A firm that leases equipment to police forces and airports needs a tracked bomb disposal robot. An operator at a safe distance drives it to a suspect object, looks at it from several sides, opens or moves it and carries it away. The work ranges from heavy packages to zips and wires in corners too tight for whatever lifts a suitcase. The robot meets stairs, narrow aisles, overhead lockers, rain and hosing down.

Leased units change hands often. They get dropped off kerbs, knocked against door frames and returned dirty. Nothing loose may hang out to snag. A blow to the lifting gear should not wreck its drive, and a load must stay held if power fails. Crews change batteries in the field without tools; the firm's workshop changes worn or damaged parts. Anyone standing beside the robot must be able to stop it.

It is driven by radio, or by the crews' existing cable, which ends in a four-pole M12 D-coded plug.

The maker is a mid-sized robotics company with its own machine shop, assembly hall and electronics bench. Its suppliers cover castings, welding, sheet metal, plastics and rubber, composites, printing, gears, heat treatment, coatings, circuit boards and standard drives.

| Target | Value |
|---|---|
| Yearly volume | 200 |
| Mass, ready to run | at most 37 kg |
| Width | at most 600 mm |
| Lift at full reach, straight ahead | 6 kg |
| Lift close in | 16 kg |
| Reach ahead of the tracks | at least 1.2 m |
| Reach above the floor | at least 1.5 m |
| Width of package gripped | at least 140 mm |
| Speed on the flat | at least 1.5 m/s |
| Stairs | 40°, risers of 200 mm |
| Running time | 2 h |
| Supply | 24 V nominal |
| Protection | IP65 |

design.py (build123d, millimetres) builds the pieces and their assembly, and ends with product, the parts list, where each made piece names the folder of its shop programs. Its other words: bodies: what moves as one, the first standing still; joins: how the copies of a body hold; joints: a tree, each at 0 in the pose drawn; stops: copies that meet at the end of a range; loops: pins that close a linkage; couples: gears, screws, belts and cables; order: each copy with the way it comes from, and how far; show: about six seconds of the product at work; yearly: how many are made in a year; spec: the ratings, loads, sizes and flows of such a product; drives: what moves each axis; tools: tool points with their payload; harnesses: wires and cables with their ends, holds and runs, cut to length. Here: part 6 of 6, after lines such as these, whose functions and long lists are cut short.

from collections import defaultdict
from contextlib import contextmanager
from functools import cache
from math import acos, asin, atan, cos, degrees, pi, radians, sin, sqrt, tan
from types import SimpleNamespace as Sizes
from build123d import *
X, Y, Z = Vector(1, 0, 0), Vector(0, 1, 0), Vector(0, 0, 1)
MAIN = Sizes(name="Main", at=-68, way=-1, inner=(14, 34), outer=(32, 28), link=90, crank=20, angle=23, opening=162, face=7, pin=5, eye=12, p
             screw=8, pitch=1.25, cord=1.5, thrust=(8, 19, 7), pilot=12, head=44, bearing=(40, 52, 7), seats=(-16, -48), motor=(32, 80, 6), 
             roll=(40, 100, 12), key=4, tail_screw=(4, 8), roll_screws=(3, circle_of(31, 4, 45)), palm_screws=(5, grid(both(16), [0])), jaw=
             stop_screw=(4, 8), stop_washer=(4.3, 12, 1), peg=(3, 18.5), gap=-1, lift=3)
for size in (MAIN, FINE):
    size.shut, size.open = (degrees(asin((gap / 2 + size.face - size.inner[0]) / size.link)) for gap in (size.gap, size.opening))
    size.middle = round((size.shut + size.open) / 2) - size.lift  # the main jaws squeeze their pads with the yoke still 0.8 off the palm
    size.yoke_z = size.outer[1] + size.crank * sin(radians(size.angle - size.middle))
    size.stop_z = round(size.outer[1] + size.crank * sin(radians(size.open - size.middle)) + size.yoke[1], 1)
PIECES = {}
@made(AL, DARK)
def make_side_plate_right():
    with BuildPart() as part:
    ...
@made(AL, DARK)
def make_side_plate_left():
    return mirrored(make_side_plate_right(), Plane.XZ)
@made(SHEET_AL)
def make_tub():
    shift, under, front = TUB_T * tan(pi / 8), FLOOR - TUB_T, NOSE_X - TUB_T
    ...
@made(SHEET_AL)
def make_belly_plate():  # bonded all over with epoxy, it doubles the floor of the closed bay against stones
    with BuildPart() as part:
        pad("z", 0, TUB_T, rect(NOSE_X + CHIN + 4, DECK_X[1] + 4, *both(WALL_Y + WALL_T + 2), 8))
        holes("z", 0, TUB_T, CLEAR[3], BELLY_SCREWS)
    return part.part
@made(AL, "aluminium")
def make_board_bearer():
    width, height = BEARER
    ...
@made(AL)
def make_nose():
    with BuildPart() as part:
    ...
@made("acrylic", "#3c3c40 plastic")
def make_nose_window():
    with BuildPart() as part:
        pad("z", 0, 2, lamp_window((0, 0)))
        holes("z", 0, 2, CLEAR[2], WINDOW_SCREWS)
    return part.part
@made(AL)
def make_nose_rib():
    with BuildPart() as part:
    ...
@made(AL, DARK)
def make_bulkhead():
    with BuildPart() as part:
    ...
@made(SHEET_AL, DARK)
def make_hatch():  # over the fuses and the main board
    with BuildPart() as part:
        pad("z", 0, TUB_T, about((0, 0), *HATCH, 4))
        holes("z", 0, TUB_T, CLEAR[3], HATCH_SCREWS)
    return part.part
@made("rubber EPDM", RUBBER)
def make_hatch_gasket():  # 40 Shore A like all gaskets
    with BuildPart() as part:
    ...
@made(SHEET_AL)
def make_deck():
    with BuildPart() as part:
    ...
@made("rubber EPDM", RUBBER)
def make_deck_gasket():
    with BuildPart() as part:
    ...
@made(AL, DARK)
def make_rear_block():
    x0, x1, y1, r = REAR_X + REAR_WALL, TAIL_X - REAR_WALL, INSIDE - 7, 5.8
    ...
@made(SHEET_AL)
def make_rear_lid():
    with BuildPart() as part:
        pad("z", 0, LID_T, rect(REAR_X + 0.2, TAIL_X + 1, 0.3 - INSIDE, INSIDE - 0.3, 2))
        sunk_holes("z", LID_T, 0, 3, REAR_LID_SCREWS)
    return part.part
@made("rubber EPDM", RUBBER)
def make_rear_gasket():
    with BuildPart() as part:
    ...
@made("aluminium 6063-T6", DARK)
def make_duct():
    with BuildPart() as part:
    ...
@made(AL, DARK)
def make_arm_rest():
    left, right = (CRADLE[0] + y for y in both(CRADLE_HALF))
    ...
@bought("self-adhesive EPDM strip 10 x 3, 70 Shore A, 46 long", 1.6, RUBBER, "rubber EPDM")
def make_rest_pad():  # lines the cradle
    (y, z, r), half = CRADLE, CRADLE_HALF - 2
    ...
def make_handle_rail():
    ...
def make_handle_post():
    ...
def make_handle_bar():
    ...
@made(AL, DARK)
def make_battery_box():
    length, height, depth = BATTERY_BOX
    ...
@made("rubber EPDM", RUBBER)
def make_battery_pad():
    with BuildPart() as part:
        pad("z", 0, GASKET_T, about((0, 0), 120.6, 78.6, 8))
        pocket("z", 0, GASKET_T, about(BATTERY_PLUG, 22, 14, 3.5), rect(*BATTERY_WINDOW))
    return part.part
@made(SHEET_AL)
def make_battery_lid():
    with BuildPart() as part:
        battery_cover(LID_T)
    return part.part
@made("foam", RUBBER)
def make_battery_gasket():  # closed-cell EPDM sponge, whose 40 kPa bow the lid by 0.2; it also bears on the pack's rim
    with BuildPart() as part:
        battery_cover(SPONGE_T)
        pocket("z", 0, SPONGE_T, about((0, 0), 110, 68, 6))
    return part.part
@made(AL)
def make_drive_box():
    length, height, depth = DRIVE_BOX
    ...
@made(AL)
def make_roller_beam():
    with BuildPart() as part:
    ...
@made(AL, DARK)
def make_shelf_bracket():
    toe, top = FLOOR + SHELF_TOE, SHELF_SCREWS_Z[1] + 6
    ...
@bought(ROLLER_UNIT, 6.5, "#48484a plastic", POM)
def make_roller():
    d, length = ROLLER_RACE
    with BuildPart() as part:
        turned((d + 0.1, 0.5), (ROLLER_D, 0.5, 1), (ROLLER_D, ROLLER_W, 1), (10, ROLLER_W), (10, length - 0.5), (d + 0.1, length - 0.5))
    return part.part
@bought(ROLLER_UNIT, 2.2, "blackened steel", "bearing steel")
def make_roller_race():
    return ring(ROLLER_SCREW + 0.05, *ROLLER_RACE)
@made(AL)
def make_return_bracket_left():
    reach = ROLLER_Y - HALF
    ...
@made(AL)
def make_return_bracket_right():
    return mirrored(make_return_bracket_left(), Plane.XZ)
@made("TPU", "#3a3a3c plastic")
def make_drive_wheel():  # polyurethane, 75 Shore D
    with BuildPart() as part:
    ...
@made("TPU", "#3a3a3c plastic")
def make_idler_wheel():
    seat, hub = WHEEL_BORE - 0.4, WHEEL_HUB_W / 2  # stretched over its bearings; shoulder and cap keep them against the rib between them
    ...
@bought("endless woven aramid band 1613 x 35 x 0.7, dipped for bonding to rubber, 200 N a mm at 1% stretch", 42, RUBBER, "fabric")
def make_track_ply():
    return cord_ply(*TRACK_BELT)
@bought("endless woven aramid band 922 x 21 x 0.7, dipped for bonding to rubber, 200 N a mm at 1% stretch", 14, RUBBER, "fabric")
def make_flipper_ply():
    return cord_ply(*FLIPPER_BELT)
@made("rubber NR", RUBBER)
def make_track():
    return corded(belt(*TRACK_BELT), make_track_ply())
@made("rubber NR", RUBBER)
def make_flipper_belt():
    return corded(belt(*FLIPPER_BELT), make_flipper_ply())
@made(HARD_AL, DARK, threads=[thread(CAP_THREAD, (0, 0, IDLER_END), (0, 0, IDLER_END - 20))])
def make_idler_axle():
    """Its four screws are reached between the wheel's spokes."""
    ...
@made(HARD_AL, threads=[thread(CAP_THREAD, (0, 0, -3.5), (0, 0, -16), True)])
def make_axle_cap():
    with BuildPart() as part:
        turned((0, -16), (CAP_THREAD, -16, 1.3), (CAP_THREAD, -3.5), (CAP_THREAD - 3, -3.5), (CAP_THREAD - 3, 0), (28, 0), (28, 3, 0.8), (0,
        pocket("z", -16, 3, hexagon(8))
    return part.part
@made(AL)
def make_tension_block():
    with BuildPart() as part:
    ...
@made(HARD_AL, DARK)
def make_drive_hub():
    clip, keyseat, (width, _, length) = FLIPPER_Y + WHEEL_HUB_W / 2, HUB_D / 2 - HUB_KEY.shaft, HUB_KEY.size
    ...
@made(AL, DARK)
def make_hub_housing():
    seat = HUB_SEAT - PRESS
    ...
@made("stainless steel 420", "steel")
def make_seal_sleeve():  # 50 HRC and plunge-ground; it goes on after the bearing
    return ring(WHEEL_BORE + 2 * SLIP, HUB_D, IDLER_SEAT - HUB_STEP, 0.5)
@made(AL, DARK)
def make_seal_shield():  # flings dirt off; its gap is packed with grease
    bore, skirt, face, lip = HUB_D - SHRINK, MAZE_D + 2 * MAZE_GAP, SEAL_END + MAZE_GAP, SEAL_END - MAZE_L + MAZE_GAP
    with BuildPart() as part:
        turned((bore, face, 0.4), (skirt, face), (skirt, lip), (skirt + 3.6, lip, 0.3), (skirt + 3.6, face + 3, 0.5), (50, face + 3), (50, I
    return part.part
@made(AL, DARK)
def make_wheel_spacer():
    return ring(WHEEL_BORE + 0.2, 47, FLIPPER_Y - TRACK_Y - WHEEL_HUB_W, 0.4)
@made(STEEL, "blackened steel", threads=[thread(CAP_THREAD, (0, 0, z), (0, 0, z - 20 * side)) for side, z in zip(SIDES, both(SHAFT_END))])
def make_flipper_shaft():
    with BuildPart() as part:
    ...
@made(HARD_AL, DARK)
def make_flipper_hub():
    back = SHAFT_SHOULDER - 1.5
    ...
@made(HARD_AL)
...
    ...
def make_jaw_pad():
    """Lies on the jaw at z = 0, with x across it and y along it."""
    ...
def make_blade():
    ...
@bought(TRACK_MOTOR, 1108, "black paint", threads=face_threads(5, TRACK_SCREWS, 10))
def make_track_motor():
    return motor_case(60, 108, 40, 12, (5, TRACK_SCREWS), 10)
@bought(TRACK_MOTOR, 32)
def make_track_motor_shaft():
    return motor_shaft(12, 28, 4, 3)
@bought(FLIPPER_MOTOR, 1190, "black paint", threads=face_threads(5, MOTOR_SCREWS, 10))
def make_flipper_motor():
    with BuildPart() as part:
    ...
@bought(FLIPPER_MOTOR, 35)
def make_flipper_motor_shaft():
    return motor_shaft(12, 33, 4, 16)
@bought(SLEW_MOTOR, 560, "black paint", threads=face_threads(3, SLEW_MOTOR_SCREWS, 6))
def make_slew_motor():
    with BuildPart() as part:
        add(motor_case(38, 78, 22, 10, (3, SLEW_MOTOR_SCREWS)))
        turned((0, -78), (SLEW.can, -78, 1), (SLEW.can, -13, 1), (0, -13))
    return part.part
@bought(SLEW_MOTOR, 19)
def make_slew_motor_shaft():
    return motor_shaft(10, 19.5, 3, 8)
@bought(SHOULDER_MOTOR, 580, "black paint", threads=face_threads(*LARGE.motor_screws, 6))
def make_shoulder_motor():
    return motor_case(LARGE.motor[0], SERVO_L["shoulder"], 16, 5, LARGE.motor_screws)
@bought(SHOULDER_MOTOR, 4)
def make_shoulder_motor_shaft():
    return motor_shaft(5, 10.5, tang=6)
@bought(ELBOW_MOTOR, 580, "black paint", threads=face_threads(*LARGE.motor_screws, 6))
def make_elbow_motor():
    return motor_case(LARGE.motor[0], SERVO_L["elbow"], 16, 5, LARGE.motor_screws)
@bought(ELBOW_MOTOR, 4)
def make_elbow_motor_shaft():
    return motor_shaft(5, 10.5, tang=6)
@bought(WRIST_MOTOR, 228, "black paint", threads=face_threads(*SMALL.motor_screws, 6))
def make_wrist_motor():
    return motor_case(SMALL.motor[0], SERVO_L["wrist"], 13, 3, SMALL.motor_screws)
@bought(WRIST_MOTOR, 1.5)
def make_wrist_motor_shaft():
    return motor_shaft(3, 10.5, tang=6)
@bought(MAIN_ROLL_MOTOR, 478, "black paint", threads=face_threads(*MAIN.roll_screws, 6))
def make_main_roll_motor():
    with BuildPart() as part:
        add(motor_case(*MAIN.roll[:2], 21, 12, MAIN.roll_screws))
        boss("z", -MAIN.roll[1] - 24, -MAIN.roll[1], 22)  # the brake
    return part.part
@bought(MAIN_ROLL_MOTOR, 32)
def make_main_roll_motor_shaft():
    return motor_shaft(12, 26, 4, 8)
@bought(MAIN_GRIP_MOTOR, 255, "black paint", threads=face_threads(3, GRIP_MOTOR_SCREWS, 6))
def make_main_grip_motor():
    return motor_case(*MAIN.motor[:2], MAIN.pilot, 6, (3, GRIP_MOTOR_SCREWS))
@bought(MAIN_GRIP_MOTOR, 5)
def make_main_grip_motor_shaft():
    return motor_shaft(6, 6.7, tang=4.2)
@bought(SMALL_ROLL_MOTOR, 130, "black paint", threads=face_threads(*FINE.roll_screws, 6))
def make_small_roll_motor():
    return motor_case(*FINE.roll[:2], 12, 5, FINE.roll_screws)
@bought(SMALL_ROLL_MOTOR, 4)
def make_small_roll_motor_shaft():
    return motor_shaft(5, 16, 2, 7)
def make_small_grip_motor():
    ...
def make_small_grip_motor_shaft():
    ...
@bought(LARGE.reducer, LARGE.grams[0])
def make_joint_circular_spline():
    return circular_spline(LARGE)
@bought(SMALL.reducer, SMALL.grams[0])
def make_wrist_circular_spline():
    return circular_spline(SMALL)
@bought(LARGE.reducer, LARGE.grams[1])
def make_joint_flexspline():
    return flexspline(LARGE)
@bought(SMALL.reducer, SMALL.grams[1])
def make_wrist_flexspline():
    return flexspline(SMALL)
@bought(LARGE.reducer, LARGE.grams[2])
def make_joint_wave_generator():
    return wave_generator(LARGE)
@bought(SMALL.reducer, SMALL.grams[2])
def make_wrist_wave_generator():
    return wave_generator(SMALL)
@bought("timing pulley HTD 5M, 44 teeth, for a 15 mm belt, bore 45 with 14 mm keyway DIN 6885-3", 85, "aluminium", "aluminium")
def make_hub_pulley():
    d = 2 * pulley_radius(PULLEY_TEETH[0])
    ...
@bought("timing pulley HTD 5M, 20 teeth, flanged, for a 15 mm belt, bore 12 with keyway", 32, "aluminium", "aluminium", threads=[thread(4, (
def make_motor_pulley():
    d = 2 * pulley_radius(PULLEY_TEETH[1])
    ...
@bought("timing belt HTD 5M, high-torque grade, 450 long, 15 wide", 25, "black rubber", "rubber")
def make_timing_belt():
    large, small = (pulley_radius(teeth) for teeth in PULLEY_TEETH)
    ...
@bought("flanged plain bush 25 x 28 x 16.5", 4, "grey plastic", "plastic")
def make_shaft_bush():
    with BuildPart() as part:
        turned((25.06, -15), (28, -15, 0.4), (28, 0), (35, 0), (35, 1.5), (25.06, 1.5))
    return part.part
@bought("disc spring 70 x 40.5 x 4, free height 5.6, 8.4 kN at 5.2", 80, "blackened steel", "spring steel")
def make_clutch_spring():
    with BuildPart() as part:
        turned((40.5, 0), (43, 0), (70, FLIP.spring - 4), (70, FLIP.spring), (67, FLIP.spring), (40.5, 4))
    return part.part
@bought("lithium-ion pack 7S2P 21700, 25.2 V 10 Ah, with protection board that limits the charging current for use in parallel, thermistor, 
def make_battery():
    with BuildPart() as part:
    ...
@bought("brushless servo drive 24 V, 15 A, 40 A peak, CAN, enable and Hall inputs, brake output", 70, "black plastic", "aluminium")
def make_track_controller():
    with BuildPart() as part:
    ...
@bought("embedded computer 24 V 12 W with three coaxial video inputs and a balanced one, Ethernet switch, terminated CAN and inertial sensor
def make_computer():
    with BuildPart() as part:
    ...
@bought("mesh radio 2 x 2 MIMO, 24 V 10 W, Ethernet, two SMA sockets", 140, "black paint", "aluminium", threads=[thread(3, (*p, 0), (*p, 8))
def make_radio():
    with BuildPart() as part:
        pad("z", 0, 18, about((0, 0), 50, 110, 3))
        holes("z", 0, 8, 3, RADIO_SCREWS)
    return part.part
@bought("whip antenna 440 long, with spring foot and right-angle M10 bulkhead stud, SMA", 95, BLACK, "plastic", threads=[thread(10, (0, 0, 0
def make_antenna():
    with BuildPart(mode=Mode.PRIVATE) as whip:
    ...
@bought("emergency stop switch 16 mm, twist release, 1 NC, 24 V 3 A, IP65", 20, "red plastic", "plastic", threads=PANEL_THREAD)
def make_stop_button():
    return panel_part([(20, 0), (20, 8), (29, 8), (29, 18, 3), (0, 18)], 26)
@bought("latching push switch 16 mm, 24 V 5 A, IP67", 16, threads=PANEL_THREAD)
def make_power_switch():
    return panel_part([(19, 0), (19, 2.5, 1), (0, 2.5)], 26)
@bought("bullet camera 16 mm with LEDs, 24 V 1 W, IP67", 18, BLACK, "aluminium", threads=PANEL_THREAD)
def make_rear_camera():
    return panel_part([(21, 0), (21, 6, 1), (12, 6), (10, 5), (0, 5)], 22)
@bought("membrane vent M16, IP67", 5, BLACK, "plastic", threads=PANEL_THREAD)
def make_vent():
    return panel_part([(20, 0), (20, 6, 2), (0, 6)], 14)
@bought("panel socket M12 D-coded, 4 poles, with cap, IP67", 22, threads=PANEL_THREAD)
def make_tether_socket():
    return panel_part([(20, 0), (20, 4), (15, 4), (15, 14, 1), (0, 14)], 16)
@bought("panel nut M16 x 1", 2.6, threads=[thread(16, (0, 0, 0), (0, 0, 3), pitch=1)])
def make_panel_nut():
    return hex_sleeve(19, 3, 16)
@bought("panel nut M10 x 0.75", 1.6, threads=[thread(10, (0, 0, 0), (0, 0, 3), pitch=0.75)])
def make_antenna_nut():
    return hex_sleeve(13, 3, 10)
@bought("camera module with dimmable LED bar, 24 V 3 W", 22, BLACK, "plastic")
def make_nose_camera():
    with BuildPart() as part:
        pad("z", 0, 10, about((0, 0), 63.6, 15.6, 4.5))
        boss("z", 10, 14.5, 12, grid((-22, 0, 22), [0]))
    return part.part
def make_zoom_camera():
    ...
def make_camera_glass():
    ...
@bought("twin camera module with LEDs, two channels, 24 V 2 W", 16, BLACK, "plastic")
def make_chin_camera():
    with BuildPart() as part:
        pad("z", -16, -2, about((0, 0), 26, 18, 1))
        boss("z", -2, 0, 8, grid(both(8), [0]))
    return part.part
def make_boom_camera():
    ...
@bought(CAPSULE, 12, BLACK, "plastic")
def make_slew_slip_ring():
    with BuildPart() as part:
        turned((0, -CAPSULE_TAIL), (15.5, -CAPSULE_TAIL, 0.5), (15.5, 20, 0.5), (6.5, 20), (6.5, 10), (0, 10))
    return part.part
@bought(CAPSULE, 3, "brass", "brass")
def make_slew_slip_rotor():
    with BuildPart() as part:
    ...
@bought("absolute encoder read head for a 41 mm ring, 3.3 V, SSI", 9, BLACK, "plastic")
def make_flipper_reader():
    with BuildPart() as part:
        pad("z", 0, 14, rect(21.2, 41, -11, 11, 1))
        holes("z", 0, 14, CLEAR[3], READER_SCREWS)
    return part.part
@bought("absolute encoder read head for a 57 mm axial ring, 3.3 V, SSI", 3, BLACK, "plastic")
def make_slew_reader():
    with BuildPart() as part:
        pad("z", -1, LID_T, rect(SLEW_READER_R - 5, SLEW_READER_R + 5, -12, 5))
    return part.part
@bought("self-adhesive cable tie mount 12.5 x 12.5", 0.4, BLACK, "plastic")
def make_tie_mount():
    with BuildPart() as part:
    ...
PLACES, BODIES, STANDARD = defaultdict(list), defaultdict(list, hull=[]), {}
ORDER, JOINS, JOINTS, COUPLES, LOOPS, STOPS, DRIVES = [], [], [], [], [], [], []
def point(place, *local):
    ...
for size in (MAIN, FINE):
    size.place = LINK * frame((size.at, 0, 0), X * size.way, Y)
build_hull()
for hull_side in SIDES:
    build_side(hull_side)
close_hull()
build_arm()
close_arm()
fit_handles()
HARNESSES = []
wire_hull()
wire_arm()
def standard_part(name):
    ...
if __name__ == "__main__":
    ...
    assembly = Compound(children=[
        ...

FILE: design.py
        PLACES["Small spindle"][0] * make_small_spindle(),  # Small spindle-1
        *[place * standard_part("Bearing 20x27 inner") for place in PLACES["Bearing 20x27 inner"]],  # Bearing 20x27 inner
        *[place * standard_part("Bearing 20x27 outer") for place in PLACES["Bearing 20x27 outer"]],  # Bearing 20x27 outer
        PLACES["Small spacer"][0] * make_small_spacer(),  # Small spacer-1
        PLACES["Circlip 20"][0] * standard_part("Circlip 20"),  # Circlip 20-1
        PLACES["Small grip motor"][0] * make_small_grip_motor(),  # Small grip motor-1
        PLACES["Small grip motor shaft"][0] * make_small_grip_motor_shaft(),  # Small grip motor shaft-1
        PLACES["Small tail"][0] * make_small_tail(),  # Small tail-1
        PLACES["Small slip ring"][0] * standard_part("Small slip ring"),  # Small slip ring-1
        PLACES["Small slip rotor"][0] * standard_part("Small slip rotor"),  # Small slip rotor-1
        *[place * standard_part("Set screw M2.5x6") for place in PLACES["Set screw M2.5x6"]],  # Set screw M2.5x6
        PLACES["Set screw M3x5"][0] * standard_part("Set screw M3x5"),  # Set screw M3x5-1
        PLACES["Boom camera"][0] * make_boom_camera(),  # Boom camera-1
        *[place * standard_part("Main thrust seat") for place in PLACES["Main thrust seat"]],  # Main thrust seat
        *[place * standard_part("Main thrust race") for place in PLACES["Main thrust race"]],  # Main thrust race
        PLACES["Main lead screw"][0] * make_main_lead_screw(),  # Main lead screw-1
        PLACES["O-ring 8x1.5"][0] * standard_part("O-ring 8x1.5"),  # O-ring 8x1.5-1
        PLACES["Main palm"][0] * make_main_palm(),  # Main palm-1
        PLACES["Main yoke"][0] * make_main_yoke(),  # Main yoke-1
        PLACES["Main stop washer"][0] * standard_part("Main stop washer"),  # Main stop washer-1
        PLACES["Cap screw M4x8"][0] * standard_part("Cap screw M4x8"),  # Cap screw M4x8-1
        *[place * make_main_outer_link() for place in PLACES["Main outer link"]],  # Main outer link
        *[place * standard_part("Pin 5x36") for place in PLACES["Pin 5x36"]],  # Pin 5x36
        *[place * make_main_inner_link() for place in PLACES["Main inner link"]],  # Main inner link
        *[place * standard_part("Pin 5x16") for place in PLACES["Pin 5x16"]],  # Pin 5x16
        *[place * make_main_finger() for place in PLACES["Main finger"]],  # Main finger
        *[place * make_jaw_pad() for place in PLACES["Jaw pad"]],  # Jaw pad
        *[place * standard_part("Pin 5x50") for place in PLACES["Pin 5x50"]],  # Pin 5x50
        *[place * standard_part("Small thrust seat") for place in PLACES["Small thrust seat"]],  # Small thrust seat
        *[place * standard_part("Small thrust race") for place in PLACES["Small thrust race"]],  # Small thrust race
        PLACES["Small lead screw"][0] * make_small_lead_screw(),  # Small lead screw-1
        PLACES["O-ring 5x1"][0] * standard_part("O-ring 5x1"),  # O-ring 5x1-1
        PLACES["Small palm"][0] * make_small_palm(),  # Small palm-1
        *[place * standard_part("Cap screw M2.5x6") for place in PLACES["Cap screw M2.5x6"]],  # Cap screw M2.5x6
        PLACES["Small yoke"][0] * make_small_yoke(),  # Small yoke-1
        PLACES["Small stop washer"][0] * standard_part("Small stop washer"),  # Small stop washer-1
        *[place * make_small_outer_link() for place in PLACES["Small outer link"]],  # Small outer link
        *[place * standard_part("Pin 3x22") for place in PLACES["Pin 3x22"]],  # Pin 3x22
        *[place * make_small_inner_link() for place in PLACES["Small inner link"]],  # Small inner link
        *[place * standard_part("Pin 3x10") for place in PLACES["Pin 3x10"]],  # Pin 3x10
        *[place * make_small_finger() for place in PLACES["Small finger"]],  # Small finger
        *[place * make_blade() for place in PLACES["Blade"]],  # Blade
        *[place * standard_part("Thumb screw M3x12") for place in PLACES["Thumb screw M3x12"]],  # Thumb screw M3x12
        *[place * standard_part("Pin 3x30") for place in PLACES["Pin 3x30"]],  # Pin 3x30
        PLACES["Grommet 3"][0] * standard_part("Grommet 3"),  # Grommet 3-1
        *[place * make_hub_cap() for place in PLACES["Hub cap"]],  # Hub cap
        *[place * make_joint_cover() for place in PLACES["Joint cover"]],  # Joint cover
        *[place * standard_part("O-ring 84x1") for place in PLACES["O-ring 84x1"]],  # O-ring 84x1
        *[place * standard_part("Set screw M3x4") for place in PLACES["Set screw M3x4"]],  # Set screw M3x4
        PLACES["Wrist cover"][0] * make_wrist_cover(),  # Wrist cover-1
        PLACES["O-ring 59x1"][0] * standard_part("O-ring 59x1"),  # O-ring 59x1-1
        PLACES["Camera hood"][0] * make_camera_hood(),  # Camera hood-1
        PLACES["Zoom camera"][0] * make_zoom_camera(),  # Zoom camera-1
        PLACES["Camera glass"][0] * make_camera_glass(),  # Camera glass-1
        PLACES["Camera bezel"][0] * make_camera_bezel(),  # Camera bezel-1
        *[place * standard_part("Blanking plug") for place in PLACES["Blanking plug"]],  # Blanking plug
        PLACES["Cheek right"][0] * make_cheek_right(),  # Cheek right-1
        PLACES["Head cover"][0] * make_head_cover(),  # Head cover-1
        *[place * standard_part("Button screw M2.5x8") for place in PLACES["Button screw M2.5x8"]],  # Button screw M2.5x8
        *[place * make_handle_rail() for place in PLACES["Handle rail"]],  # Handle rail
        *[place * make_handle_post() for place in PLACES["Handle post"]],  # Handle post
        *[place * make_handle_bar() for place in PLACES["Handle bar"]],  # Handle bar
        *[place * standard_part("Cap screw M6x25") for place in PLACES["Cap screw M6x25"]],  # Cap screw M6x25
        *[place * standard_part("Cap screw M4x30") for place in PLACES["Cap screw M4x30"]],  # Cap screw M4x30
    ])

product = {
    "name": "Tracked bomb disposal robot",
    "yearly": 200,
    "pieces": PIECES,
    "bodies": BODIES,
    "joins": JOINS,
    "joints": JOINTS,
    "stops": STOPS,
    "couples": COUPLES,
    "loops": LOOPS,
    "drives": DRIVES,
    "tools": [{"on": "Main palm-1", "at": point(MAIN.place, 0, 0, 190), "payload_kg": 6}],  # out to 1,380 mm ahead, with the flippers down as outriggers; abeam the controller holds the arm's moment under 85 N m
    "order": ORDER,
    "harnesses": HARNESSES,
    "show": [{"move": {"flippers": -44, "left track": 360, "right track": 360, "shoulder": -65, "elbow": 50, "main grip": 8}, "seconds": 1.5},
             {"move": {"slew": 60, "shoulder": -72, "elbow": 40}, "seconds": 0.8},
             {"move": {"shoulder": -100, "elbow": 37}, "seconds": 0.8},
             {"move": {"main grip": -4}, "seconds": 0.5},
             {"move": {"shoulder": -60, "elbow": 70, "wrist": -10, "slew": 0, "main roll": 90}, "seconds": 1.3},
             {"move": {"elbow": 110, "wrist": -165, "small roll": 90, "small grip": 4, "flippers": 45}, "seconds": 1.5}],
    "spec": {"grams": 37000, "size": [None, 600, None], "volts": 24, "ip": 65, "run_hours": 2,
             "loads": [{"on": "Main palm-1", "newtons": 157, "way": -Z, "at": point(MAIN.place, 0, 0, 190)}]},  # 16 kg with the arm folded
}
